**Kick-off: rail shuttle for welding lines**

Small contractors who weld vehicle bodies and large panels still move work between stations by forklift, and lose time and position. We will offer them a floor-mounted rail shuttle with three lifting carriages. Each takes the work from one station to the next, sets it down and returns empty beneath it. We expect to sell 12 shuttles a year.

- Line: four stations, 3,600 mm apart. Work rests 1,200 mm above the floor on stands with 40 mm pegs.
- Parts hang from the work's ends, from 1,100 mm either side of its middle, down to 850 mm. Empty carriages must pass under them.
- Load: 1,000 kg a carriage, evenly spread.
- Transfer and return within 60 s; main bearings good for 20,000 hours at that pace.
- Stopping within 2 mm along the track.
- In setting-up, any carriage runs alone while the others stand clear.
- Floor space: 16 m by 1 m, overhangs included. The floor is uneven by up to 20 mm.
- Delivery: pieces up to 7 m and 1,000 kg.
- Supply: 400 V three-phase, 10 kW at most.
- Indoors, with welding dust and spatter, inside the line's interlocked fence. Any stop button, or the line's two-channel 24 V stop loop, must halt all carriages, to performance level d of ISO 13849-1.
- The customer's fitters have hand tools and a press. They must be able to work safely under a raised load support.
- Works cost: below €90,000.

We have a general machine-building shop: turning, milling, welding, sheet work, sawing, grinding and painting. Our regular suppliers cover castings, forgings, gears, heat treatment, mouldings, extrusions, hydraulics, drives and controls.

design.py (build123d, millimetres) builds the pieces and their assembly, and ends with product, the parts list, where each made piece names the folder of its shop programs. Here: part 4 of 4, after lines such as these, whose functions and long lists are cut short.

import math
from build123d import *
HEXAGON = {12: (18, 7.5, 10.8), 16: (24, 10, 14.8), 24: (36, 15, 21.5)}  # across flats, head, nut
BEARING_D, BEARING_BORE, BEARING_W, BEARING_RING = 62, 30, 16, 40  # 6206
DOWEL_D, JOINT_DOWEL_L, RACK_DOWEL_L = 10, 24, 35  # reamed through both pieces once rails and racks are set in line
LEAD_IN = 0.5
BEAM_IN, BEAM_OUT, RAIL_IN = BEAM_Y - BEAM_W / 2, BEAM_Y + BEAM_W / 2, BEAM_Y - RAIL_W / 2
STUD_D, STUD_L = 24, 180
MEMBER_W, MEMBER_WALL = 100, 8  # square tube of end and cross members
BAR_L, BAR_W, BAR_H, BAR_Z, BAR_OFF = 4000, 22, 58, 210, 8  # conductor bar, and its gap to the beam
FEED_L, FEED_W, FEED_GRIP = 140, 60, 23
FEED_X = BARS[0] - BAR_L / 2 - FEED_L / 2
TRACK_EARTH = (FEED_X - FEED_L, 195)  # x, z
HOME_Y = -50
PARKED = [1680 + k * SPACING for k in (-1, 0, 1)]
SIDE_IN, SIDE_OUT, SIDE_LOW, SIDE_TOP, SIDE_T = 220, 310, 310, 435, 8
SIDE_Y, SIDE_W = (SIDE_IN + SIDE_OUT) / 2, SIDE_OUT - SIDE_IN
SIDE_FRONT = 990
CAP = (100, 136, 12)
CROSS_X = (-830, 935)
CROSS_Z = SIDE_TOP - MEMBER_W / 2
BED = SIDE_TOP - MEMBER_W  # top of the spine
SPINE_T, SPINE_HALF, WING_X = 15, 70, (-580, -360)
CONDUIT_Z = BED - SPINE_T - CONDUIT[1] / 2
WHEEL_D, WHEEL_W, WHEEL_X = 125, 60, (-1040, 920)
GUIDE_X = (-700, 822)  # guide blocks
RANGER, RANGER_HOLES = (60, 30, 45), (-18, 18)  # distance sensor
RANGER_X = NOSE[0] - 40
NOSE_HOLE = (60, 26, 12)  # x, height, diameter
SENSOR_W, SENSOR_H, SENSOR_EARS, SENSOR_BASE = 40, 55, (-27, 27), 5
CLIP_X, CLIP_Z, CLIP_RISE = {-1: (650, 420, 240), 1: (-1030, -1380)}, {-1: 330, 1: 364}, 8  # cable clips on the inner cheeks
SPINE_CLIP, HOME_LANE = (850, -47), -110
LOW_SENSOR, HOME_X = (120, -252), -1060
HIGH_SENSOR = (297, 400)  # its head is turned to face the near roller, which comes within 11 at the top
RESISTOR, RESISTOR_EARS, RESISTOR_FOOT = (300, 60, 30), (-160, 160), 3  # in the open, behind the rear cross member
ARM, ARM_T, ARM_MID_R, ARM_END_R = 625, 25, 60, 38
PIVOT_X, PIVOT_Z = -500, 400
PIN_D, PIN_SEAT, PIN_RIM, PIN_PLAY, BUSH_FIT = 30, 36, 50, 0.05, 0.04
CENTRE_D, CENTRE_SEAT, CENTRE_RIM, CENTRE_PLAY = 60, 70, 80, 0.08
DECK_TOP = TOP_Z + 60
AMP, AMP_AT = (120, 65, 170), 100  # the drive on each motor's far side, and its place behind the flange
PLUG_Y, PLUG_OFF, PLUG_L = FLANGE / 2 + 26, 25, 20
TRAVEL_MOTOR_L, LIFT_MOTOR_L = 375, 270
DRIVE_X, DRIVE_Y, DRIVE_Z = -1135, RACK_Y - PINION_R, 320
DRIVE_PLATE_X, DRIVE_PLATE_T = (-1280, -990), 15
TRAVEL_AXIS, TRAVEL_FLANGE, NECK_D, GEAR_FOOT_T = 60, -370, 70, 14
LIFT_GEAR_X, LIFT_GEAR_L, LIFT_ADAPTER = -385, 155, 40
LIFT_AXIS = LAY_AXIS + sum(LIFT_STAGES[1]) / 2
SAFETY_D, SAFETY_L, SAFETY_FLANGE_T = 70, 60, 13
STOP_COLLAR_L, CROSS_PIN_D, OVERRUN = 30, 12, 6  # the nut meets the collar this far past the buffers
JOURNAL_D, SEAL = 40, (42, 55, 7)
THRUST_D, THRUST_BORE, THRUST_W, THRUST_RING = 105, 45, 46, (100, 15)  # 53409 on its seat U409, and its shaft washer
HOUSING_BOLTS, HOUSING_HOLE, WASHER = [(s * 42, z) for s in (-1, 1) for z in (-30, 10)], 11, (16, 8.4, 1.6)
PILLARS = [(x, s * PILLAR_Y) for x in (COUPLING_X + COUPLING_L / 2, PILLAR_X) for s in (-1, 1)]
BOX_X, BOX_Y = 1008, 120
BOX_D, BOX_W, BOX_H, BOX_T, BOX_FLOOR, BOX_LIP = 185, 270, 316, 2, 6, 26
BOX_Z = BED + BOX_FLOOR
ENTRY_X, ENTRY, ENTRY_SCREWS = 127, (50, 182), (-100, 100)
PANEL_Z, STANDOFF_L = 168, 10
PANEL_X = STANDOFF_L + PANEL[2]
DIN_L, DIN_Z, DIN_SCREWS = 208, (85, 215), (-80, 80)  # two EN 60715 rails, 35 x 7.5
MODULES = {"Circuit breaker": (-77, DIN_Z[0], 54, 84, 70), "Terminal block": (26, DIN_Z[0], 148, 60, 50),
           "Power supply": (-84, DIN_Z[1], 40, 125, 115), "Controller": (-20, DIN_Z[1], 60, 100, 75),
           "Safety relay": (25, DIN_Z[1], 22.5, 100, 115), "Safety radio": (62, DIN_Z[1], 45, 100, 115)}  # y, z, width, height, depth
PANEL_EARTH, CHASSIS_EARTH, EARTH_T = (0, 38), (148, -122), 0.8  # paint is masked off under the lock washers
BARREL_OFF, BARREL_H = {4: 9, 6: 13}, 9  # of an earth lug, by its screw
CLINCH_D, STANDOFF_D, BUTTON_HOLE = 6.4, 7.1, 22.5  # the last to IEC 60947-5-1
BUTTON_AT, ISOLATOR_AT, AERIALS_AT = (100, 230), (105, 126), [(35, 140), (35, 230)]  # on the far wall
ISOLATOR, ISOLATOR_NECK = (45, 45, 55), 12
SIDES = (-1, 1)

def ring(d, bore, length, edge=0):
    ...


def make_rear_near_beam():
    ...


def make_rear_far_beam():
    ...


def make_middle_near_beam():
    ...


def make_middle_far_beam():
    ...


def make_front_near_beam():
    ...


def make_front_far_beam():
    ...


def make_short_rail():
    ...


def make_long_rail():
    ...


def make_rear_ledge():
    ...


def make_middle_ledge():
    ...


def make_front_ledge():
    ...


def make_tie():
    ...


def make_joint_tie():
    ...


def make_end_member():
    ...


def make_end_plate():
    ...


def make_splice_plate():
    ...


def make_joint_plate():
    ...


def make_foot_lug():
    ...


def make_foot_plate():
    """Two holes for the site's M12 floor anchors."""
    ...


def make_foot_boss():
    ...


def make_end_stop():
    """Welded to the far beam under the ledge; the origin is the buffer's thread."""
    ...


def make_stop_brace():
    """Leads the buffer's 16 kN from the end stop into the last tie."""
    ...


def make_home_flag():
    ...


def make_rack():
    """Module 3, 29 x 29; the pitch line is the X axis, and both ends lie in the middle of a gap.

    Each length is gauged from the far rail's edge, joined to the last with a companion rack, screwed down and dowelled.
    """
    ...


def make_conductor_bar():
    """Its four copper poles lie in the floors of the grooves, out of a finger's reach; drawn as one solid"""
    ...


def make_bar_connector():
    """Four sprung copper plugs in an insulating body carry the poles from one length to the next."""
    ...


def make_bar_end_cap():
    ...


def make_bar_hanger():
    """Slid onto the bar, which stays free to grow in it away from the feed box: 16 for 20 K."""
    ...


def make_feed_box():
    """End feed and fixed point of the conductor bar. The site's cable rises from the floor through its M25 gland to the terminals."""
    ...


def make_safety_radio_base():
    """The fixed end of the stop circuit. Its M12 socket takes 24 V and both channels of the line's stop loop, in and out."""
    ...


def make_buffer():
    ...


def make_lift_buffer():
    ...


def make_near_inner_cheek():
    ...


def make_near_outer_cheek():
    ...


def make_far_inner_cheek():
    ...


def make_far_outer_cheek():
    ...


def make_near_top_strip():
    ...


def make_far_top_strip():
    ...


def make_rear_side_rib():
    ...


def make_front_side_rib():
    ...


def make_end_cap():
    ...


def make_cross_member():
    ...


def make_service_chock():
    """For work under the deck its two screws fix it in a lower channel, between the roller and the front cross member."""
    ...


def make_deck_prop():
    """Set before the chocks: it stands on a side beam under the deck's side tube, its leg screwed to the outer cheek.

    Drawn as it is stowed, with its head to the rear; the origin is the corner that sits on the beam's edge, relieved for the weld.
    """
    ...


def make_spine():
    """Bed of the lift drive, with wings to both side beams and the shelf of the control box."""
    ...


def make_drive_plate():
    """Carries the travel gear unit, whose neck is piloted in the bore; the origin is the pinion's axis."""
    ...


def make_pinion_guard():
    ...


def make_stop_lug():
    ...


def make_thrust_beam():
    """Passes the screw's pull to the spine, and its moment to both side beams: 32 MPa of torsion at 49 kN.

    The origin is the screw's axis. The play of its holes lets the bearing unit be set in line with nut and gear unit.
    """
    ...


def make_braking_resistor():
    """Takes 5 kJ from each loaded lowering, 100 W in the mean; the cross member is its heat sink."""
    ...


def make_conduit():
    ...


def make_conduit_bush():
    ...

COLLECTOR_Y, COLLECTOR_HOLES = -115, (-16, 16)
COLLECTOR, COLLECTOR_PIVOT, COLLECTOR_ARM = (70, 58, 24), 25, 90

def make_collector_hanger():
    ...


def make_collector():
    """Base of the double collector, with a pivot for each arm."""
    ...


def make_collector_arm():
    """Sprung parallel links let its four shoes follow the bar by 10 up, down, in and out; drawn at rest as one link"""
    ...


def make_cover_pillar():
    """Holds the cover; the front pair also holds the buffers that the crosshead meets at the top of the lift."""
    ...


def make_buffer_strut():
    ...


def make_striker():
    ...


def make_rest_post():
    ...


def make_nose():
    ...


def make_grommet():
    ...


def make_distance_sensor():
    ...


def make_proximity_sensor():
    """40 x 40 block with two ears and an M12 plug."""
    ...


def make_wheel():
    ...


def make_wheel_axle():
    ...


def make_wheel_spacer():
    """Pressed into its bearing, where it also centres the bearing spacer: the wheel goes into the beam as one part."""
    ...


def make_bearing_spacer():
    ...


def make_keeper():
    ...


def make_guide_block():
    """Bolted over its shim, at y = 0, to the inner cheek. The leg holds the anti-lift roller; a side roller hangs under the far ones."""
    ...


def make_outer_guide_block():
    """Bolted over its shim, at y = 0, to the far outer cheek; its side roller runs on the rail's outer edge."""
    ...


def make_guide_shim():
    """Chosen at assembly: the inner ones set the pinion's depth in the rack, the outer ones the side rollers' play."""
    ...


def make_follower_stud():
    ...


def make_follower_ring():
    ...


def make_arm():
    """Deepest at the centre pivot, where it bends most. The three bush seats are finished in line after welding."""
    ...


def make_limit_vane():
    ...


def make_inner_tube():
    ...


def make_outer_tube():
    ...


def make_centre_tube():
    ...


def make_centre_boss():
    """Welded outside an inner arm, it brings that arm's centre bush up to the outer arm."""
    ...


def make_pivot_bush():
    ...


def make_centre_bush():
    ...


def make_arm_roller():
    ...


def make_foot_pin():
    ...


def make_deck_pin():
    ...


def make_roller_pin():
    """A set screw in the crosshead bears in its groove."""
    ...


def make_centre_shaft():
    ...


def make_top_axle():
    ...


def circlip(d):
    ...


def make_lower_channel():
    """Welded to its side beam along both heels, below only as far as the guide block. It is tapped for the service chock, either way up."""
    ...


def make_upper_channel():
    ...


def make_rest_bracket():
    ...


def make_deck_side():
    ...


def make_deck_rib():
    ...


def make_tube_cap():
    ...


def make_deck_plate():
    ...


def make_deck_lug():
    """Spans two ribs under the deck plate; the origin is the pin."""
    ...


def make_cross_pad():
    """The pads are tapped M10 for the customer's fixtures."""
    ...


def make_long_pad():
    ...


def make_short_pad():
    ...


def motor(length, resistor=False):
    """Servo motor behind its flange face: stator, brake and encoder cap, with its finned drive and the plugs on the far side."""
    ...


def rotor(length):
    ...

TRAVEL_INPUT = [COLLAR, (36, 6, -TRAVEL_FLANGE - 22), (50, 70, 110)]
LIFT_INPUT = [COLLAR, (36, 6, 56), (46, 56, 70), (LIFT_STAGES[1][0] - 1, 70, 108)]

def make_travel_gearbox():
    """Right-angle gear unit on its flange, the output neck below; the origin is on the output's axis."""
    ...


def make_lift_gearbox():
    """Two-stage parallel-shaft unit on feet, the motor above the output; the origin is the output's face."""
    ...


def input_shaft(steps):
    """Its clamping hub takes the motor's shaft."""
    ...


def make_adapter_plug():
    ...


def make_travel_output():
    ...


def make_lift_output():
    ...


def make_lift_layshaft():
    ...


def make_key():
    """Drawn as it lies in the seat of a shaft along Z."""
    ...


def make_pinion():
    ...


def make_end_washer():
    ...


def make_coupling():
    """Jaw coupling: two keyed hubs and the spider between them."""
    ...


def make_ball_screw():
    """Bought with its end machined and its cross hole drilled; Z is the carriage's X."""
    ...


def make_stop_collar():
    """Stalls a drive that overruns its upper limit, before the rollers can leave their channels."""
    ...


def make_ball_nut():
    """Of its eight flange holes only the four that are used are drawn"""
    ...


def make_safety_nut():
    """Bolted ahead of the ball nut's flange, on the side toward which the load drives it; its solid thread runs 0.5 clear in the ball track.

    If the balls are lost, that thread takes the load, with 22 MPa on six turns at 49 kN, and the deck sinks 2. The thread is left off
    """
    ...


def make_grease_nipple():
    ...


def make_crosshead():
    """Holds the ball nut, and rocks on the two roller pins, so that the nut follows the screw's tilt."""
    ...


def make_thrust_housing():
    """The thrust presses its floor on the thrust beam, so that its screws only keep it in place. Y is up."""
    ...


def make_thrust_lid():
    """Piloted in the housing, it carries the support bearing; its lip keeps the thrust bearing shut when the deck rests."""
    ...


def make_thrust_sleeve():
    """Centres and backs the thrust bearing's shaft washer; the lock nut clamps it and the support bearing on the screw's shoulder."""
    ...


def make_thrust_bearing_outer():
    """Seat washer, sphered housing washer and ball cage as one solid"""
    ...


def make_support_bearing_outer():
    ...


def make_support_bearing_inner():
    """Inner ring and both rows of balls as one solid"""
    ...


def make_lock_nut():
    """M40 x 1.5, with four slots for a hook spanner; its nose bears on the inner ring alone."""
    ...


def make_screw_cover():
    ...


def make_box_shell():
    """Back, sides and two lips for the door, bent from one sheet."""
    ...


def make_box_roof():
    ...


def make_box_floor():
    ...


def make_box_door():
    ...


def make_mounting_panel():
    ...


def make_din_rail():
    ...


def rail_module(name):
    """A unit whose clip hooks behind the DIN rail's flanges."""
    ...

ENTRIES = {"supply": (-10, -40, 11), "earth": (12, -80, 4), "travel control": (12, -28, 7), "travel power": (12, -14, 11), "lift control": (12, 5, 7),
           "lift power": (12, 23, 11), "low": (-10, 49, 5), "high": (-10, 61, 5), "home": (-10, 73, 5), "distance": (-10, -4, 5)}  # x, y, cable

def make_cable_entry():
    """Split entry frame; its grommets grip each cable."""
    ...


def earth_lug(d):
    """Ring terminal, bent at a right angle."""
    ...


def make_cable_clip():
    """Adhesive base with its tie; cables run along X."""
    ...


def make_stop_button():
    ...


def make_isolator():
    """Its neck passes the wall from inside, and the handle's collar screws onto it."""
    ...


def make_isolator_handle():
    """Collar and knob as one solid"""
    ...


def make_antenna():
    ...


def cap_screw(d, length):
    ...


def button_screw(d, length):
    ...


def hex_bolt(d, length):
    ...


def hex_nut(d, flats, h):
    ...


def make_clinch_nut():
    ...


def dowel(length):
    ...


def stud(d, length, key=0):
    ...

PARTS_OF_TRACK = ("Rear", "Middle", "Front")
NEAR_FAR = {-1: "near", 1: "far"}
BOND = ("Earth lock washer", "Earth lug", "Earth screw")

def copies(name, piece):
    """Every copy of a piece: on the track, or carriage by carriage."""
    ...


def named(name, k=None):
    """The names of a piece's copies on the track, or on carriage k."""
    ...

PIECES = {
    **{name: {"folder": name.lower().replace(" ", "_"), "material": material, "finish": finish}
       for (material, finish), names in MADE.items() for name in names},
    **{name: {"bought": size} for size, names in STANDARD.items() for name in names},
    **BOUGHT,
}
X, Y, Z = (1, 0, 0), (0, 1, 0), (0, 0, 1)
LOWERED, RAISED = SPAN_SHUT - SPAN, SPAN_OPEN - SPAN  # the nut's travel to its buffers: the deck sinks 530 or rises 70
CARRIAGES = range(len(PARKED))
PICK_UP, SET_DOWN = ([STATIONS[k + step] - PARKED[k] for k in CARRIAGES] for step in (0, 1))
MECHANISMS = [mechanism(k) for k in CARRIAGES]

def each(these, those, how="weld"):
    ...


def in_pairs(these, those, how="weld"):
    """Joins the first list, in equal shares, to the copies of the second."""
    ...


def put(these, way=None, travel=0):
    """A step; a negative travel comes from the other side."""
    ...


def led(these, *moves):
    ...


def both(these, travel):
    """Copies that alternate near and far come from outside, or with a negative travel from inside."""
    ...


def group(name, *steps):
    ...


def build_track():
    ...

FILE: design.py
def build_carriage(k):
    no = k + 1

    def n(*names):
        return [copy for name in names for copy in named(name, k)]

    inner, outer, tops = (n(f"Near {name}", f"Far {name}") for name in ("inner cheek", "outer cheek", "top strip"))
    caps, cross, arm, bush, ribs = (n(name) for name in ("End cap", "Cross member", "Arm", "Pivot bush", "Deck rib"))
    rings, races, keys = n("Wheel bearing outer"), n("Wheel bearing inner"), n("Key")
    keepers, keeper_screws = n("Keeper"), n("Keeper screw, thread lock")
    joins = [
        *in_pairs(inner, tops), *in_pairs(outer, tops), *in_pairs(caps, inner), *in_pairs(caps, outer), *each(cross + n("Spine", "Drive plate"), inner),
        *in_pairs(n("Lower channel"), inner), *in_pairs(n("Lower channel"), tops), *each(n("Thrust beam"), inner),
        *each(n("Spine", "Collector hanger"), cross[1:]), *each(n("Conduit", "Thrust beam"), n("Spine")),
        *in_pairs(n("Stop lug"), n("Drive plate", "Spine")), *in_pairs(n("Nose", "Buffer strut", "Striker"), caps[1:]),
        *each(n("Pinion guard"), n("Drive plate")), *each(n("Outer tube"), arm[:2]), *each(n("Inner tube", "Centre tube"), arm[2:]),
        *each(n("Limit vane"), arm[:1]), *in_pairs(n("Centre boss"), arm[2:]), *each(n("Rear side rib", "Front side rib"), outer[:1]),
        *each(ribs + n("Deck plate"), n("Deck side")), *each(ribs, n("Deck plate")), *each(n("Deck lug"), ribs[1:3]),
        *[join for name in ("Tube cap", "Upper channel", "Rest bracket") for join in in_pairs(n(name), n("Deck side"))],
        *each(n("Cross pad", "Long pad", "Short pad"), n("Deck plate")), *each(n("Box floor", "Box roof"), n("Box shell")),
        *in_pairs(rings, n("Wheel"), "press"), *in_pairs(bush, arm, "press"), *in_pairs(n("Centre bush"), arm[:2] + n("Centre boss"), "press"),
        *in_pairs(n("Roller bush"), n("Arm roller"), "press"), *in_pairs(n("Wheel spacer"), races, "press"),
        *each(n("Shaft seal"), n("Thrust housing"), "press"),
        # Cable bushes and plugs grip by ribs, door nuts and standoffs are clinched; all are drawn at their holes' size
        *in_pairs(n("Conduit bush"), 2 * n("Conduit"), "press"), *each(n("Grommet"), n("Nose"), "snap"),
        *in_pairs(n("Adapter plug"), n("Travel gearbox", "Lift gearbox"), "press"), *each(n("Door nut", "Standoff"), n("Box shell"), "press"),
        *in_pairs(n("Travel input", "Lift input"), n("Travel rotor", "Lift rotor"), "clamp"),
        *[[*n(name), n("DIN rail")[DIN_Z.index(size[1])], "snap"] for name, size in MODULES.items()],
        *each(n("Pin circlip"), n("Top axle"), "snap"), *each(n("Centre circlip"), n("Centre shaft"), "snap"),
        *each(n("Collar pin"), n("Ball screw", "Stop collar"), "press"),  # a slotted pin, 0.5 larger when free, drawn closed
        *in_pairs(n("Cable clip"), [*n("Spine"), cross[0], *[inner[s > 0] for s in SIDES for _ in CLIP_X[s]]], "glue")]

    order, below_deck = [], ((0, 0, -150), (-600, 0, 0))
    followers, shims = list(zip(n("Follower stud"), n("Follower ring"))), n("Guide shim")
    for i, letter in enumerate("abcd"):
        s, spacers = SIDES[i % 2], n("Wheel spacer")[2 * i:]
        order += [
            group(f"wheel {no}{letter}", put([n("Wheel")[i]]), put([rings[2 * i], races[2 * i]], Y, -s * 30), put(spacers[:1], Y, -s * 30),
                  put([n("Bearing spacer")[i]], Y, s * 60), put([rings[2 * i + 1], races[2 * i + 1]], Y, s * 30), put(spacers[1:2], Y, s * 30)),
            group(f"roller {no}{letter}", put([n("Arm roller")[i]]), put([n("Roller bush")[i]], Y, s * (40 if i > 1 else -40))),
            group(f"guide {no}{letter}", put([n("Guide block")[i]]), *([put(followers[4 + i // 2], Z, -100)] if s > 0 else []),
                  put(followers[i], Y, s * 100), put([shims[i]], Y, s * 20))]
    order += [group(f"guide {no}{letter}", put([n("Outer guide block")[i]]), put(followers[6 + i], Z, -100), put([shims[4 + i]], Y, -20))
              for i, letter in enumerate("ef")]
    order += [
        group(f"control box {no}", put(n("Box shell")), put(n("Door nut"), X, -20), put(n("Standoff"), X, -20), put(n("Box floor"), Z, -20),
              put(n("Box roof"), Z, 20), put(n("Mounting panel"), X, 200), put(n("Panel screw"), X, 200),
              put(n("Antenna"), Y, 50), led(n("Panel nut")[1:], (0, -60, 0), (200, 0, 0)),
              *[put(n(name)[:1], X, 200) for name in BOND], put(n("DIN rail"), X, 200), put(n("Unit screw"), X, 200),
              put(n("Stop button"), Y, 50), led(n("Panel nut")[:1], (0, -60, 0), (200, 0, 0)),
              put(n(*MODULES), X, 200), led(n("Cable entry"), (0, 0, 10), (120, 0, 0)), put(n("Entry screw"), Z, -40),
              led(n("Isolator"), (0, -45, 0), (120, 0, 0)), put(n("Isolator handle"), Y, 40)),
        group(f"chassis {no}", put(cross), *both(inner, 30), put(tops, Z, 30), *both(outer, 30), put(caps[::2], X, -30), put(caps[1::2], X, 30),
              put(n("Spine", "Drive plate"), Z, -60), put(n("Thrust beam", "Lower channel"), Z, 120),
              put(n("Stop lug", "Pinion guard", "Conduit", "Collector hanger"), Z, -60),
              put(n("Nose", "Striker"), X, 200), put(n("Buffer strut"), X, -30), put(n("Rear side rib", "Front side rib"), Y, -30),
              *[led(n("Conduit bush")[s + 1:s + 3], (s * 20, 0, 0), (0, 0, -150)) for s in SIDES], led(n("Grommet"), (0, 20, 0), (0, 0, 150)),
              put(n("Cable clip")[:2], Z, -150), led(n("Cable clip")[2:5], (0, 80, 0), (0, 0, 150)), put(n("Cable clip")[5:], Z, 150),
              put(n("Braking resistor"), Z, 120), put(n("Resistor screw"), X, -600),
              put([f"@wheel {no}{letter}" for letter in "abcd"], Z, -250), *both(n("Wheel axle"), 110),
              put(keepers[:4], Z, 100), *both(keeper_screws[:8], 30), put(n("Rest post"), Z, 30), put(n("Post screw"), Z, -270),
              put(n("Rest buffer"), Z, 30), put(n("Strut buffer"), X, -30),
              put(n("Distance sensor"), Z, -200), put(n("Nose screw"), Z, 100),
              put(n("Proximity sensor")[:1], Z, -130), put(n("Sensor screw")[:2], Z, -130),
              put(n("Proximity sensor")[1:2], Z, 60), put(n("Sensor screw")[2:4], Z, 80),
              put([f"@control box {no}"], Z, 330), put(n("Box screw"), Z, -150),
              *[put(n(name)[1:], Z, -150) for name in BOND], put(n("Box door"), X, 80), put(n("Door screw"), X, 80)),
        put([f"@chassis {no}"], Z, 200),
        *[led([f"@guide {no}{letter}" for letter in letters], (0, -s * 55, 0), (0, 0, 450)) for s, letters in zip(SIDES, ("ac", "bd"))],
        *[put(n("Guide screw")[2 * i:2 * i + 2], Y, -SIDES[i % 2] * 102) for i in range(4)],
        put([f"@guide {no}{letter}" for letter in "ef"], Y, 120), put(n("Outer guide screw"), Y, 120),
        put(n("Service chock"), Y, 120), put(n("Chock screw"), Y, 120),
        *both(n("Deck prop"), 120), *both(n("Prop screw"), 120),
        led(n("Collector", "Collector arm"), (-400, 0, 0), (0, 40, 0), (0, 0, 70), (0, -20, 0), (0, 0, 450)),
        led(n("Collector screw"), (0, 35, 0), (100, 0, 0), (0, 0, 600)),
        group(f"travel drive {no}", put(n("Travel gearbox", "Travel input", "Travel output")),
              put(n("Pinion"), Z, -40), put(n("End washer"), Z, -20),
              put(n("Pinion screw, thread lock"), Z, -30), put(n("Travel motor", "Travel rotor"), X, -60), put(n("Motor screw")[:4], X, -400),
              put(n("Clamping screw")[:1], Z, 100), put(n("Adapter plug")[:1], Z, 20)),
        put([f"@travel drive {no}"], Z, 480), put(n("Travel gearbox screw"), Z, 200),
        group(f"thrust housing {no}", put(n("Thrust housing")), put(n("Shaft seal"), X, 20), put(n("Grease nipple")[1:], Z, 20)),
        group(f"spindle {no}", put(n("Ball screw", "Ball nut", "Safety nut")), put(n("Crosshead"), X, -820), put(n("Flange screw"), X, 420),
              put(n("Grease nipple")[:1], Z, 20), put(n("Stop collar"), X, -620), put(n("Collar pin"), Z, 100),
              put([f"@thrust housing {no}"], X, -200), put(n("Thrust bearing outer", "Thrust bearing inner"), X, -170), put(n("Thrust sleeve"), X, -140),
              put(n("Support bearing outer", "Support bearing inner"), X, -110), put(n("Lock nut"), X, -90), put(n("Thrust lid"), X, -120),
              put(n("Lid screw"), X, -120), put(keys[1:], Z, -70), put(n("Coupling"), X, -50)),
        group(f"inner frame {no}", put(n("Inner tube", "Centre tube")), *both(arm[2:], 30), *both(n("Centre boss"), 30),
              put(bush[4:6], Y, 40), put(bush[6:], Y, -40), *both(n("Centre bush")[2:], 40)),
        group(f"outer frame {no}", put(n("Outer tube")), *both(arm[:2], 30), put(n("Limit vane"), Y, -20),
              put(bush[:2], Y, -40), put(bush[2:4], Y, 40), *both(n("Centre bush")[:2], 90)),
        group(f"scissor {no}", put([f"@inner frame {no}"]), put([f"@outer frame {no}"], Z, 950),
              put(n("Centre shaft"), Y, 480), *both(n("Centre circlip"), 60),
              put(n("Top axle"), Y, 520), *both([f"@roller {no}c", f"@roller {no}d"], 60), *both(n("Pin circlip"), 20),
              put([f"@spindle {no}"], Z, -150), *both([f"@roller {no}a", f"@roller {no}b"], 100),
              *both(n("Roller pin"), 180), put(n("Set screw, thread lock"), Z, 60)),
        led([f"@scissor {no}"], (-140, 0, 0), (0, 0, 350)), *both(n("Foot pin"), 130),
        *[led([keeper], (0, 0, -10), (0, s * 140, 0)) for s, keeper in zip(SIDES, keepers[4:])], *both(keeper_screws[8:12], 140),
        *[led(n(name), (90, 0, 0), (0, 0, 150), (0, -500, 0)) for name in ("Housing washer", "Housing screw")],
        *[led(n("Cover pillar")[i:i + 2], (0, 0, 160), (-PILLARS[i][0], 0, 0), (0, -500, 0)) for i in (0, 2)],
        put(n("Pillar screw, thread lock"), Z, -100), led(n("Lift buffer"), (20, 0, 0), (0, 0, 150)),
        led(n("Proximity sensor")[2:], (0, 0, 90), (0, -300, 0)), put(n("Sensor screw")[4:], Y, 70),
        group(f"lift drive {no}", put(n("Lift gearbox", "Lift input", "Lift layshaft", "Lift output")), put(keys[:1], Z, -70),
              put(n("Lift motor", "Lift rotor"), X, -60), put(n("Motor screw")[4:], X, -300), put(n("Clamping screw")[1:], Z, 100),
              put(n("Adapter plug")[1:], Z, 20)),
        led([f"@lift drive {no}"], (-50, 0, 0), (0, 0, 1000)), put(n("Lift gearbox screw"), Z, 300), put(n("Hub screw, thread lock"), Z, 500),
        led(n("Screw cover"), (0, 0, 10), (10, 0, 0), (0, 0, 135), (600, 0, 0), (0, 0, 250), (0, -600, 0)),
        *[led(n("Cover screw")[i:i + 2], (0, 0, 30), (-PILLARS[i][0], 0, 0), (0, -500, 0)) for i in (0, 2)],
        group(f"deck {no}", put(ribs), *both(n("Deck side"), 30), put(n("Tube cap")[::2], X, -20), put(n("Tube cap")[1::2], X, 20),
              put(n("Deck lug", "Upper channel"), Z, -120), put(n("Rest bracket"), Z, -120),
              put(n("Deck plate"), Z, 20), put(n("Cross pad", "Long pad", "Short pad"), Z, 20)),
        led([f"@deck {no}"], (140, 0, 0), (0, 0, 150)),
        *[led([pin], (0, -s * 75, 0), *below_deck) for s, pin in zip(SIDES, n("Deck pin"))],
        led(keepers[6:], (-60, 0, 0), *below_deck), *[led(keeper_screws[12 + i::2], (0, -s * 40, 0), *below_deck) for i, s in enumerate(SIDES)]]
    return joins, order


BUILDS = [build_track(), *[build_carriage(k) for k in CARRIAGES]]

# ================================================================ wiring
BEND = 3.2  # radius of a cable's bends, in diameters


def cable(body, parked, d, finish, corners):
    """Straight runs, rounded at the corners."""
    points = [Vector(corner) + Vector(parked, 0, 0) for corner in corners]
    ways = [(b - a).normalized() for a, b in zip(points, points[1:])]
    through = [(points[0], ways[0])]
    for corner, before, after in zip(points[1:], ways, ways[1:]):
        back = BEND * d * math.tan(math.radians(before.get_angle(after)) / 2)
        through += [(corner - before * back, before), (corner + after * back, after)]
    through.append((points[-1], ways[-1]))
    return {"d": d, "finish": finish, "through": [[body, tuple(p), tuple(way)] for p, way in through]}


def routes():
    """Diameter, finish and corners of each cable on a carriage. No cable crosses a joint."""
    power, control, signal = CONDUIT_Z - 5.5, CONDUIT_Z + 2, CONDUIT_Z + 8.5  # three layers under the spine
    cheek_y, low_z, high_z, home_z = SIDE_IN - CLIP_RISE, CLIP_Z[-1] - 5, CLIP_Z[-1] + 5, DRIVE_Z - DRIVE_PLATE_T - 20
    gather, spread, tail = CROSS_X[1] + 25, BOX_X + 72, WING_X[0]
    travel_x, travel_y, travel_z = DRIVE_X + TRAVEL_FLANGE - AMP_AT, DRIVE_Y + PLUG_Y, DRIVE_Z + TRAVEL_AXIS
    lift_x, lift_z = LIFT_GEAR_X - LIFT_GEAR_L - LIFT_ADAPTER - AMP_AT, PIVOT_Z + LIFT_AXIS
    face, row = BOX_X + PANEL_X + MODULES["Terminal block"][-1], BOX_Z + DIN_Z[0]

    def leaving(name, level, lane, *rest):
        """From the terminals down through the entry frame, then back into its lane."""
        x, y, d = ENTRIES[name]
        x, y = BOX_X + ENTRY_X + x, BOX_Y + y
        finish = "orange rubber" if "power" in name else "green rubber" if "control" in name else "black rubber"
        return d, finish, [(face, y, row), (x, y, row), (x, y, level), *([(spread, y, level), (gather, lane, level)] if lane else []), *rest]

    def to_travel(name, level, lane, under, clipped, z):
        return leaving(name, level, lane, (tail - 10, lane, level), (tail - 100, lane, BED - 12), (CROSS_X[0] - 70, under, BED - 12),
                       (DRIVE_PLATE_X[1], cheek_y, clipped), (CLIP_X[1][-1] - 25, cheek_y, clipped), (travel_x + 80, travel_y, z),
                       (travel_x + PLUG_L, travel_y, z))

    def to_lift(name, level, lane, riser, z):
        return leaving(name, level, lane, (riser, lane, level), (riser, PLUG_Y, SIDE_TOP), (riser, PLUG_Y, z), (lift_x + PLUG_L, PLUG_Y, z))

    def along_cheek(name, lane, z, *rest):
        turn = GUIDE_X[1] - 75 - lane + SPINE_CLIP[1]
        return leaving(name, signal, lane, (turn, lane, signal), (turn - 20, -100, signal), (turn - 60, -cheek_y, z), *rest)

    plug, nose_x, nose_z = SENSOR_W / 2 + 12, SIDE_FRONT + CAP[2], SIDE_LOW + NOSE_HOLE[1]
    drop_x, shoe_y = BOX_X + ENTRY_X + ENTRIES["supply"][0], COLLECTOR_Y - COLLECTOR[2] / 2
    gland_x = CROSS_X[0] - MEMBER_W / 2 - RESISTOR[2] - PLUG_L
    return [
        leaving("supply", power, 0, (drop_x, shoe_y, power), (CROSS_X[1], shoe_y, power), (CROSS_X[1], shoe_y, BAR_Z + COLLECTOR[1] / 2)),
        to_travel("travel power", power, 13, 150, CLIP_Z[1] - 4, travel_z - PLUG_OFF),
        to_travel("travel control", control, -20, 128, CLIP_Z[1] + 6, travel_z + PLUG_OFF),
        to_lift("lift power", power, 27, tail - 40, lift_z - PLUG_OFF),
        to_lift("lift control", control, -11, tail - 20, lift_z + PLUG_OFF),
        (7, "orange rubber", [(lift_x - AMP[2] - PLUG_L, PLUG_Y, lift_z), (gland_x - 30, PLUG_Y, lift_z), (gland_x - 30, PLUG_Y, CROSS_Z),
                              (gland_x, PLUG_Y, CROSS_Z)]),
        leaving("home", signal, -31, (tail - 20, -31, signal), *[(CROSS_X[0] - s * MEMBER_W / 2, HOME_LANE, BED - CLIP_RISE) for s in SIDES],
                (DRIVE_PLATE_X[1] + 30, HOME_LANE, home_z), (HOME_X, HOME_LANE, home_z), (HOME_X, HOME_Y - plug, home_z)),
        along_cheek("low", SPINE_CLIP[1] - 5, low_z, (LOW_SENSOR[0] + 80, -cheek_y, low_z), (LOW_SENSOR[0], 22 - SIDE_IN, PIVOT_Z),
                    (LOW_SENSOR[0], 22 - SIDE_IN, SIDE_TOP + 20), (LOW_SENSOR[0], LOW_SENSOR[1] + plug, SIDE_TOP + 20)),
        along_cheek("high", SPINE_CLIP[1] + 5, high_z, (HIGH_SENSOR[0] + 70, -cheek_y, high_z), (HIGH_SENSOR[0], 20 - SIDE_IN, high_z),
                    (HIGH_SENSOR[0], 20 - SIDE_IN, HIGH_SENSOR[1] - plug)),
        leaving("distance", signal, 0, (nose_x + NOSE_HOLE[0], BOX_Y + ENTRIES["distance"][1], signal), (nose_x + NOSE_HOLE[0], -60, signal),
                (nose_x + NOSE_HOLE[0], -150, nose_z), (nose_x + NOSE_HOLE[0], -SIDE_Y, nose_z), (nose_x + RANGER_X - RANGER[0] / 2 - 15, -SIDE_Y, nose_z)),
        *[(d, finish, [Vector(BOX_X, BOX_Y, BOX_Z) + corner for corner in corners]) for d, finish, corners in box_wires()],
    ]


def box_wires():
    """The same for the wires in the control box, from its own origin."""
    breaker, terminal, supply, controller, relay, radio = MODULES
    y = {name: size[0] for name, size in MODULES.items()}
    low, top = ({name: z + s * h / 2 for name, (_, z, _, h, _) in MODULES.items()} for s in SIDES)
    face = {name: PANEL_X + size[-1] for name, size in MODULES.items()}
    link_x, wall, (button_x, button_z) = PANEL_X + 38, BOX_W / 2, BUTTON_AT
    switch_x, switch_y, switch_z = ISOLATOR_AT[0] + 10, wall - BOX_T - ISOLATOR[2], ISOLATOR_AT[1]
    earth_x, earth_y, lug_y = ENTRY_X + ENTRIES["earth"][0], ENTRIES["earth"][1], PANEL_EARTH[0] - BARREL_OFF[4]
    lug_z = -BOX_FLOOR - SPINE_T - EARTH_T - BARREL_H

    def down(upper, lower, d):
        return d, "grey rubber", [(link_x, y[upper], low[upper]), (link_x, y[upper], top[lower])]

    def over(a, b):
        z = max(top[a], top[b]) + 16
        return 4, "grey rubber", [(link_x, y[a], top[a]), (link_x, y[a], z), (link_x, y[b], z), (link_x, y[b], top[b])]

    def to_isolator(name, z):
        return 8, "grey rubber", [(face[name], y[name], z), (switch_x, y[name], z), (switch_x, switch_y, z)]

    def outgoing():
        """From the breaker's load side to the terminals of both power cables."""
        x, start, z = link_x - 10, y[breaker] + 18, top[breaker] + 28
        end = (ENTRIES["travel power"][1] + ENTRIES["lift power"][1]) / 2
        return 8, "grey rubber", [(x, start, top[breaker]), (x, start, z), (x, end, z), (x, end, top[terminal])]

    return [
        to_isolator(terminal, switch_z - 17), to_isolator(breaker, switch_z - 6), outgoing(), down(supply, breaker, 6), over(supply, controller),
        down(controller, terminal, 8), down(relay, terminal, 6), down(radio, terminal, 4), over(relay, radio),
        (4, "grey rubber", [(face[relay], y[relay], button_z), (face[relay] + 20, y[relay], button_z), (face[relay] + 20, wall - 28, button_z),
                            (button_x + 11, wall - 28, button_z)]),
        (3, "black rubber", [(AERIALS_AT[0][0], y[controller], low[controller]), *[(AERIALS_AT[0][0], v, AERIALS_AT[0][1]) for v in (y[controller], wall - 12)]]),
        (3, "black rubber", [(AERIALS_AT[1][0], v, AERIALS_AT[1][1]) for v in (y[radio] + MODULES[radio][2] / 2, wall - 12)]),
        (4, "yellow rubber", [(link_x, lug_y, low[terminal]), (link_x, lug_y, PANEL_EARTH[1]), (PANEL_X + EARTH_T + BARREL_H, lug_y, PANEL_EARTH[1])]),
        (4, "yellow rubber", [(link_x, lug_y - 20, low[terminal]), (link_x, lug_y - 20, 28), (earth_x, earth_y, 28), (earth_x, earth_y, lug_z - 15),
                              (earth_x, CHASSIS_EARTH[1], lug_z - 15), (earth_x, CHASSIS_EARTH[1], lug_z)]),
    ]


def track_earth():
    """From the track's earth lug to the feed box."""
    x, z = TRACK_EARTH[0] + BARREL_OFF[6], TRACK_EARTH[1]
    return 4, "yellow rubber", [(x, EARTH_T + BARREL_H - BEAM_IN, z), (x, 28 - BEAM_IN, z), (FEED_X - FEED_L / 2, 28 - BEAM_IN, z)]


if __name__ == "__main__":
    assembly = Compound(children=[
        *copies("Rear near beam", make_rear_near_beam()),  # Rear near beam
        *copies("Rear far beam", make_rear_far_beam()),  # Rear far beam
        *copies("Middle near beam", make_middle_near_beam()),  # Middle near beam
        *copies("Middle far beam", make_middle_far_beam()),  # Middle far beam
        *copies("Front near beam", make_front_near_beam()),  # Front near beam
        *copies("Front far beam", make_front_far_beam()),  # Front far beam
        *copies("Rear ledge", make_rear_ledge()),  # Rear ledge
        *copies("Middle ledge", make_middle_ledge()),  # Middle ledge
        *copies("Front ledge", make_front_ledge()),  # Front ledge
        *copies("Short rail", make_short_rail()),  # Short rail
        *copies("Long rail", make_long_rail()),  # Long rail
        *copies("Tie", make_tie()),  # Tie
        *copies("Joint tie", make_joint_tie()),  # Joint tie
        *copies("End member", make_end_member()),  # End member
        *copies("End plate", make_end_plate()),  # End plate
        *copies("End plate screw", cap_screw(8, 20)),  # End plate screw
        *copies("Splice plate", make_splice_plate()),  # Splice plate
        *copies("Splice bolt", hex_bolt(16, 25)),  # Splice bolt
        *copies("Splice dowel", dowel(JOINT_DOWEL_L)),  # Splice dowel
        *copies("Joint plate", make_joint_plate()),  # Joint plate
        *copies("Joint bolt", hex_bolt(12, 35)),  # Joint bolt
        *copies("Joint nut", hex_nut(12, HEXAGON[12][0], HEXAGON[12][2])),  # Joint nut
        *copies("Joint dowel", dowel(JOINT_DOWEL_L)),  # Joint dowel
        *copies("Foot lug", make_foot_lug()),  # Foot lug
        *copies("Foot plate", make_foot_plate()),  # Foot plate

        *copies("Foot boss", make_foot_boss()),  # Foot boss
        *copies("Levelling stud", stud(STUD_D, STUD_L)),  # Levelling stud
        *copies("Levelling nut", hex_nut(STUD_D, HEXAGON[STUD_D][0], HEXAGON[STUD_D][2])),  # Levelling nut
        *copies("Top nut", hex_nut(STUD_D, HEXAGON[STUD_D][0], HEXAGON[STUD_D][2])),  # Top nut
        *copies("End stop", make_end_stop()),  # End stop
        *copies("Stop brace", make_stop_brace()),  # Stop brace
        *copies("End buffer", make_buffer()),  # End buffer
        *copies("Home flag", make_home_flag()),  # Home flag
        *copies("Rack", make_rack()),  # Rack
        *copies("Rack screw", cap_screw(8, 30)),  # Rack screw
        *copies("Rack dowel", dowel(RACK_DOWEL_L)),  # Rack dowel
        *copies("Conductor bar", make_conductor_bar()),  # Conductor bar
        *copies("Bar connector", make_bar_connector()),  # Bar connector
        *copies("Bar end cap", make_bar_end_cap()),  # Bar end cap
        *copies("Bar hanger", make_bar_hanger()),  # Bar hanger
        *copies("Hanger screw", button_screw(6, 12)),  # Hanger screw
        *copies("Feed box", make_feed_box()),  # Feed box
        *copies("Conductor screw", cap_screw(6, 30)),  # Conductor screw
        *copies("Safety radio base", make_safety_radio_base()),  # Safety radio base
        *copies("Radio base screw", button_screw(6, 12)),  # Radio base screw
        *copies("Track earth lock washer", ring(11, 6.4, EARTH_T)),  # Track earth lock washer
        *copies("Track earth lug", earth_lug(6)),  # Track earth lug
        *copies("Track earth screw", button_screw(6, 12)),  # Track earth screw
        *copies("Near inner cheek", make_near_inner_cheek()),  # Near inner cheek
        *copies("Near outer cheek", make_near_outer_cheek()),  # Near outer cheek
        *copies("Far inner cheek", make_far_inner_cheek()),  # Far inner cheek
        *copies("Far outer cheek", make_far_outer_cheek()),  # Far outer cheek
        *copies("Near top strip", make_near_top_strip()),  # Near top strip
        *copies("Far top strip", make_far_top_strip()),  # Far top strip
        *copies("Rear side rib", make_rear_side_rib()),  # Rear side rib
        *copies("Front side rib", make_front_side_rib()),  # Front side rib
        *copies("End cap", make_end_cap()),  # End cap
        *copies("Cross member", make_cross_member()),  # Cross member
        *copies("Service chock", make_service_chock()),  # Service chock
        *copies("Chock screw", cap_screw(8, 50)),  # Chock screw
        *copies("Deck prop", make_deck_prop()),  # Deck prop
        *copies("Prop screw", cap_screw(8, 35)),  # Prop screw
        *copies("Spine", make_spine()),  # Spine
        *copies("Drive plate", make_drive_plate()),  # Drive plate
        *copies("Pinion guard", make_pinion_guard()),  # Pinion guard
        *copies("Stop lug", make_stop_lug()),  # Stop lug
        *copies("Thrust beam", make_thrust_beam()),  # Thrust beam
        *copies("Conduit", make_conduit()),  # Conduit
        *copies("Conduit bush", make_conduit_bush()),  # Conduit bush
        *copies("Cable clip", make_cable_clip()),  # Cable clip
        *copies("Collector hanger", make_collector_hanger()),  # Collector hanger
        *copies("Collector", make_collector()),  # Collector
        *copies("Collector arm", make_collector_arm()),  # Collector arm
        *copies("Collector screw", cap_screw(6, 30)),  # Collector screw
        *copies("Cover pillar", make_cover_pillar()),  # Cover pillar
        *copies("Pillar screw, thread lock", cap_screw(8, 30)),  # Pillar screw, thread lock
        *copies("Lift buffer", make_lift_buffer()),  # Lift buffer
        *copies("Buffer strut", make_buffer_strut()),  # Buffer strut
        *copies("Strut buffer", make_buffer()),  # Strut buffer
        *copies("Striker", make_striker()),  # Striker
        *copies("Nose", make_nose()),  # Nose
        *copies("Grommet", make_grommet()),  # Grommet
        *copies("Distance sensor", make_distance_sensor()),  # Distance sensor
        *copies("Nose screw", cap_screw(5, 16)),  # Nose screw
        *copies("Proximity sensor", make_proximity_sensor()),  # Proximity sensor
        *copies("Sensor screw", cap_screw(5, 12)),  # Sensor screw
        *copies("Rest post", make_rest_post()),  # Rest post
        *copies("Rest buffer", make_buffer()),  # Rest buffer
        *copies("Post screw", cap_screw(10, 25)),  # Post screw
        *copies("Wheel", make_wheel()),  # Wheel
        *copies("Wheel bearing outer", ring(BEARING_D, BEARING_RING + 0.1, BEARING_W)),  # Wheel bearing outer
        *copies("Wheel bearing inner", ring(BEARING_RING, BEARING_BORE, BEARING_W)),  # Wheel bearing inner
        *copies("Bearing spacer", make_bearing_spacer()),  # Bearing spacer
        *copies("Wheel spacer", make_wheel_spacer()),  # Wheel spacer
        *copies("Wheel axle", make_wheel_axle()),  # Wheel axle
        *copies("Keeper", make_keeper()),  # Keeper
        *copies("Keeper screw, thread lock", cap_screw(8, 16)),  # Keeper screw, thread lock
        *copies("Guide block", make_guide_block()),  # Guide block
        *copies("Outer guide block", make_outer_guide_block()),  # Outer guide block
        *copies("Outer guide screw", cap_screw(8, 50)),  # Outer guide screw
        *copies("Guide shim", make_guide_shim()),  # Guide shim
        *copies("Guide screw", cap_screw(8, 45)),  # Guide screw
        *copies("Follower stud", make_follower_stud()),  # Follower stud
        *copies("Follower ring", make_follower_ring()),  # Follower ring
        *copies("Lower channel", make_lower_channel()),  # Lower channel
        *copies("Travel gearbox", make_travel_gearbox()),  # Travel gearbox
        *copies("Travel gearbox screw", cap_screw(10, 25)),  # Travel gearbox screw
        *copies("Travel output", make_travel_output()),  # Travel output
        *copies("Travel input", input_shaft(TRAVEL_INPUT)),  # Travel input
        *copies("Travel motor", motor(TRAVEL_MOTOR_L)),  # Travel motor
        *copies("Travel rotor", rotor(TRAVEL_MOTOR_L)),  # Travel rotor
        *copies("Pinion", make_pinion()),  # Pinion
        *copies("End washer", make_end_washer()),  # End washer
        *copies("Pinion screw, thread lock", cap_screw(8, 20)),  # Pinion screw, thread lock
        *copies("Key", make_key()),  # Key
        *copies("Motor screw", cap_screw(8, 30)),  # Motor screw
        *copies("Clamping screw", cap_screw(6, 20)),  # Clamping screw
        *copies("Adapter plug", make_adapter_plug()),  # Adapter plug
        *copies("Lift gearbox", make_lift_gearbox()),  # Lift gearbox
        *copies("Lift gearbox screw", cap_screw(10, 30)),  # Lift gearbox screw
        *copies("Lift output", make_lift_output()),  # Lift output
        *copies("Lift layshaft", make_lift_layshaft()),  # Lift layshaft
        *copies("Lift input", input_shaft(LIFT_INPUT)),  # Lift input
        *copies("Lift motor", motor(LIFT_MOTOR_L, resistor=True)),  # Lift motor
        *copies("Lift rotor", rotor(LIFT_MOTOR_L)),  # Lift rotor
        *copies("Coupling", make_coupling()),  # Coupling
        *copies("Hub screw, thread lock", stud(8, 16, key=4)),  # Hub screw, thread lock
        *copies("Ball screw", make_ball_screw()),  # Ball screw
        *copies("Stop collar", make_stop_collar()),  # Stop collar
        *copies("Collar pin", ring(CROSS_PIN_D + 0.04, 7.5, SAFETY_D, LEAD_IN)),  # Collar pin
        *copies("Ball nut", make_ball_nut()),  # Ball nut
        *copies("Safety nut", make_safety_nut()),  # Safety nut
        *copies("Grease nipple", make_grease_nipple()),  # Grease nipple
        *copies("Flange screw", cap_screw(10, 45)),  # Flange screw
        *copies("Crosshead", make_crosshead()),  # Crosshead
        *copies("Set screw, thread lock", stud(8, 16, key=4)),  # Set screw, thread lock
        *copies("Support bearing outer", make_support_bearing_outer()),  # Support bearing outer
        *copies("Support bearing inner", make_support_bearing_inner()),  # Support bearing inner
        *copies("Thrust bearing outer", make_thrust_bearing_outer()),  # Thrust bearing outer
        *copies("Thrust bearing inner", ring(THRUST_RING[0], THRUST_BORE, THRUST_RING[1])),  # Thrust bearing inner
        *copies("Lock nut", make_lock_nut()),  # Lock nut
        *copies("Thrust housing", make_thrust_housing()),  # Thrust housing
        *copies("Thrust lid", make_thrust_lid()),  # Thrust lid
        *copies("Thrust sleeve", make_thrust_sleeve()),  # Thrust sleeve
        *copies("Shaft seal", ring(SEAL[1], SEAL[0], SEAL[2])),  # Shaft seal
        *copies("Lid screw", cap_screw(5, 40)),  # Lid screw
        *copies("Housing washer", ring(*WASHER)),  # Housing washer
        *copies("Housing screw", cap_screw(8, 65)),  # Housing screw
        *copies("Screw cover", make_screw_cover()),  # Screw cover
        *copies("Cover screw", button_screw(6, 12)),  # Cover screw
        *copies("Arm", make_arm()),  # Arm
        *copies("Limit vane", make_limit_vane()),  # Limit vane
        *copies("Outer tube", make_outer_tube()),  # Outer tube
        *copies("Inner tube", make_inner_tube()),  # Inner tube
        *copies("Centre tube", make_centre_tube()),  # Centre tube
        *copies("Centre boss", make_centre_boss()),  # Centre boss
        *copies("Pivot bush", make_pivot_bush()),  # Pivot bush
        *copies("Centre bush", make_centre_bush()),  # Centre bush
        *copies("Centre shaft", make_centre_shaft()),  # Centre shaft
        *copies("Centre circlip", circlip(CENTRE_D)),  # Centre circlip
        *copies("Foot pin", make_foot_pin()),  # Foot pin
        *copies("Deck pin", make_deck_pin()),  # Deck pin
        *copies("Roller pin", make_roller_pin()),  # Roller pin
        *copies("Top axle", make_top_axle()),  # Top axle
        *copies("Arm roller", make_arm_roller()),  # Arm roller
        *copies("Roller bush", make_pivot_bush()),  # Roller bush
        *copies("Pin circlip", circlip(PIN_D)),  # Pin circlip
        *copies("Deck side", make_deck_side()),  # Deck side
        *copies("Deck rib", make_deck_rib()),  # Deck rib
        *copies("Tube cap", make_tube_cap()),  # Tube cap
        *copies("Deck plate", make_deck_plate()),  # Deck plate
        *copies("Deck lug", make_deck_lug()),  # Deck lug
        *copies("Upper channel", make_upper_channel()),  # Upper channel
        *copies("Rest bracket", make_rest_bracket()),  # Rest bracket
        *copies("Cross pad", make_cross_pad()),  # Cross pad
        *copies("Long pad", make_long_pad()),  # Long pad
        *copies("Short pad", make_short_pad()),  # Short pad
        *copies("Box floor", make_box_floor()),  # Box floor
        *copies("Box shell", make_box_shell()),  # Box shell
        *copies("Box roof", make_box_roof()),  # Box roof
        *copies("Box screw", cap_screw(6, 20)),  # Box screw
        *copies("Box door", make_box_door()),  # Box door
        *copies("Door nut", make_clinch_nut()),  # Door nut
        *copies("Door screw", button_screw(5, 10)),  # Door screw
        *copies("Standoff", ring(STANDOFF_D, 5, STANDOFF_L)),  # Standoff
        *copies("Mounting panel", make_mounting_panel()),  # Mounting panel
        *copies("Panel screw", button_screw(5, 10)),  # Panel screw
        *copies("Earth lock washer", ring(8, 4.3, EARTH_T)),  # Earth lock washer
        *copies("Earth lug", earth_lug(4)),  # Earth lug
        *copies("Earth screw", cap_screw(4, 8)),  # Earth screw
        *copies("Braking resistor", make_braking_resistor()),  # Braking resistor
        *copies("Resistor screw", cap_screw(5, 12)),  # Resistor screw
        *copies("DIN rail", make_din_rail()),  # DIN rail
        *copies("Unit screw", cap_screw(4, 8)),  # Unit screw
        *copies("Terminal block", rail_module("Terminal block")),  # Terminal block
        *copies("Circuit breaker", rail_module("Circuit breaker")),  # Circuit breaker
        *copies("Power supply", rail_module("Power supply")),  # Power supply
        *copies("Safety relay", rail_module("Safety relay")),  # Safety relay
        *copies("Safety radio", rail_module("Safety radio")),  # Safety radio
        *copies("Controller", rail_module("Controller")),  # Controller
        *copies("Cable entry", make_cable_entry()),  # Cable entry
        *copies("Entry screw", cap_screw(5, 16)),  # Entry screw
        *copies("Stop button", make_stop_button()),  # Stop button
        *copies("Antenna", make_antenna()),  # Antenna
        *copies("Panel nut", hex_nut(22, 27, 6)),  # Panel nut
        *copies("Isolator", make_isolator()),  # Isolator
        *copies("Isolator handle", make_isolator_handle()),  # Isolator handle
    ])
    product = {
        "name": "Rail shuttle with three scissor lift carriages",
        "yearly": 12,
        "pieces": PIECES,
        "bodies": {"track": [], **{body: members for m in MECHANISMS for body, members in m["bodies"].items()}},
        **{key: [item for m in MECHANISMS for item in m[key]] for key in ("joints", "loops", "couples", "stops", "drives")},
        # The work stands on the pads; the tool point is the middle of the deck between them
        "tools": [{"on": named("Deck plate", k)[0], "at": (PARKED[k], 0, DECK_TOP), "payload_kg": 1000} for k in CARRIAGES],
        "joins": [join for joins, _ in BUILDS for join in joins],
        # Each weldment is drilled and painted after its last weld, before the steps that fit it out
        "order": [step for _, order in BUILDS for step in order],
        "carries": [{"on": [copy for pad in ("Cross pad", "Long pad", "Short pad") for copy in named(pad, k)], "newtons": 9810} for k in CARRIAGES],
        # 400 V three-phase, 32 A: feed box, conductor bar, then on each carriage the double collector, terminals, the lockable isolator
        #   and a C16 breaker (4 x 2.5 mm2). This feeds the power supply and, by 3 x 2.5 mm2, the outgoing terminals of both motors,
        #   which have no bridge to the incoming ones. The line's cabinet fuses and switches the supply.
        # Earth: two shoes a carriage; track, mounting panel and chassis each have a screw of their own; the motors have a core in their cables.
        #   The zinc-plated splices bond the track's sections. Door, arms and deck carry nothing electric, and have no wire.
        # 24 V, 5 A from the power supply: controller 0.35 A, safety relay 0.1 A, safety radio 0.2 A, drive logic 2 x 0.5 A, brakes 2 x 0.9 A,
        #   sensors 0.15 A. The box loses 25 W through its walls and the door's slots.
        # Travel motor (2.8 A, 8 A peak) and lift motor (5.5 A, 16 A peak) each carry their own drive, which reads the encoder and works the brake:
        #   "power" is 4 x 2.5 mm2; "control" brings 24 V, the fieldbus and both channels of safe torque off.
        #   The lift's drive has a lead to the braking resistor; the travel's takes its 55 J a stop itself.
        # Home, lower limit, upper limit and distance sensors: controller inputs, cables "home", "low", "high" and "distance".
        # Stop: each safety relay holds safe torque off closed on its two drives only while its own button and its safety radio are both closed,
        #   in two channels. The radio base on the track lies in the line's stop loop, with the fence gate and the fixed buttons outside it,
        #   and each radio reports its carriage's button to it. Any button, the gate, or 0.1 s of silence stops all six drives and drops their
        #   brakes; the reset is at the line's cabinet, outside the fence.
        # The controller takes its orders from the line through the other antenna, and runs a carriage's two motors in turn.
        "cables": [cable(f"carriage {k + 1}", PARKED[k], *route) for k in CARRIAGES for route in routes()] + [cable("track", 0, *track_earth())],
        "tolerances": {
            "Wheel": {"features": [{"at": (0, 0, z), "size": "JS6"} for z in (BEARING_W / 2, WHEEL_W - BEARING_W / 2)]},
            "Arm roller": {"features": [{"at": (0, 0, ARM_T / 2), "size": "H6"}]},
            "Arm": {"features": [{"at": (x, 0, ARM_T / 2), "size": "H6"} for x in (-ARM, 0, ARM)]},
            "Centre boss": {"features": [{"at": (0, 0, ARM_T / 2), "size": "H6"}]},
            "together": [["Joint plate", "Joint tie"],
                         *[["Splice plate", f"{part} {side} beam"] for part in PARTS_OF_TRACK for side in NEAR_FAR.values()]]},
        "stands": False,
        "mounted": named("Foot plate"),  # by the site's floor anchors, which are not among the pieces
        "show": [{"move": {f"{axis} {k + 1}": values[k] for k in CARRIAGES}, "seconds": seconds} for axis, values, seconds in (
            ("lift", 3 * [LOWERED], 1), ("travel", PICK_UP, 1.5), ("lift", 3 * [0], 1), ("travel", SET_DOWN, 2), ("lift", 3 * [LOWERED], 1))],
        "spec": {"grams": 3_870_000, "volts": 400, "watts": 10000},
    }
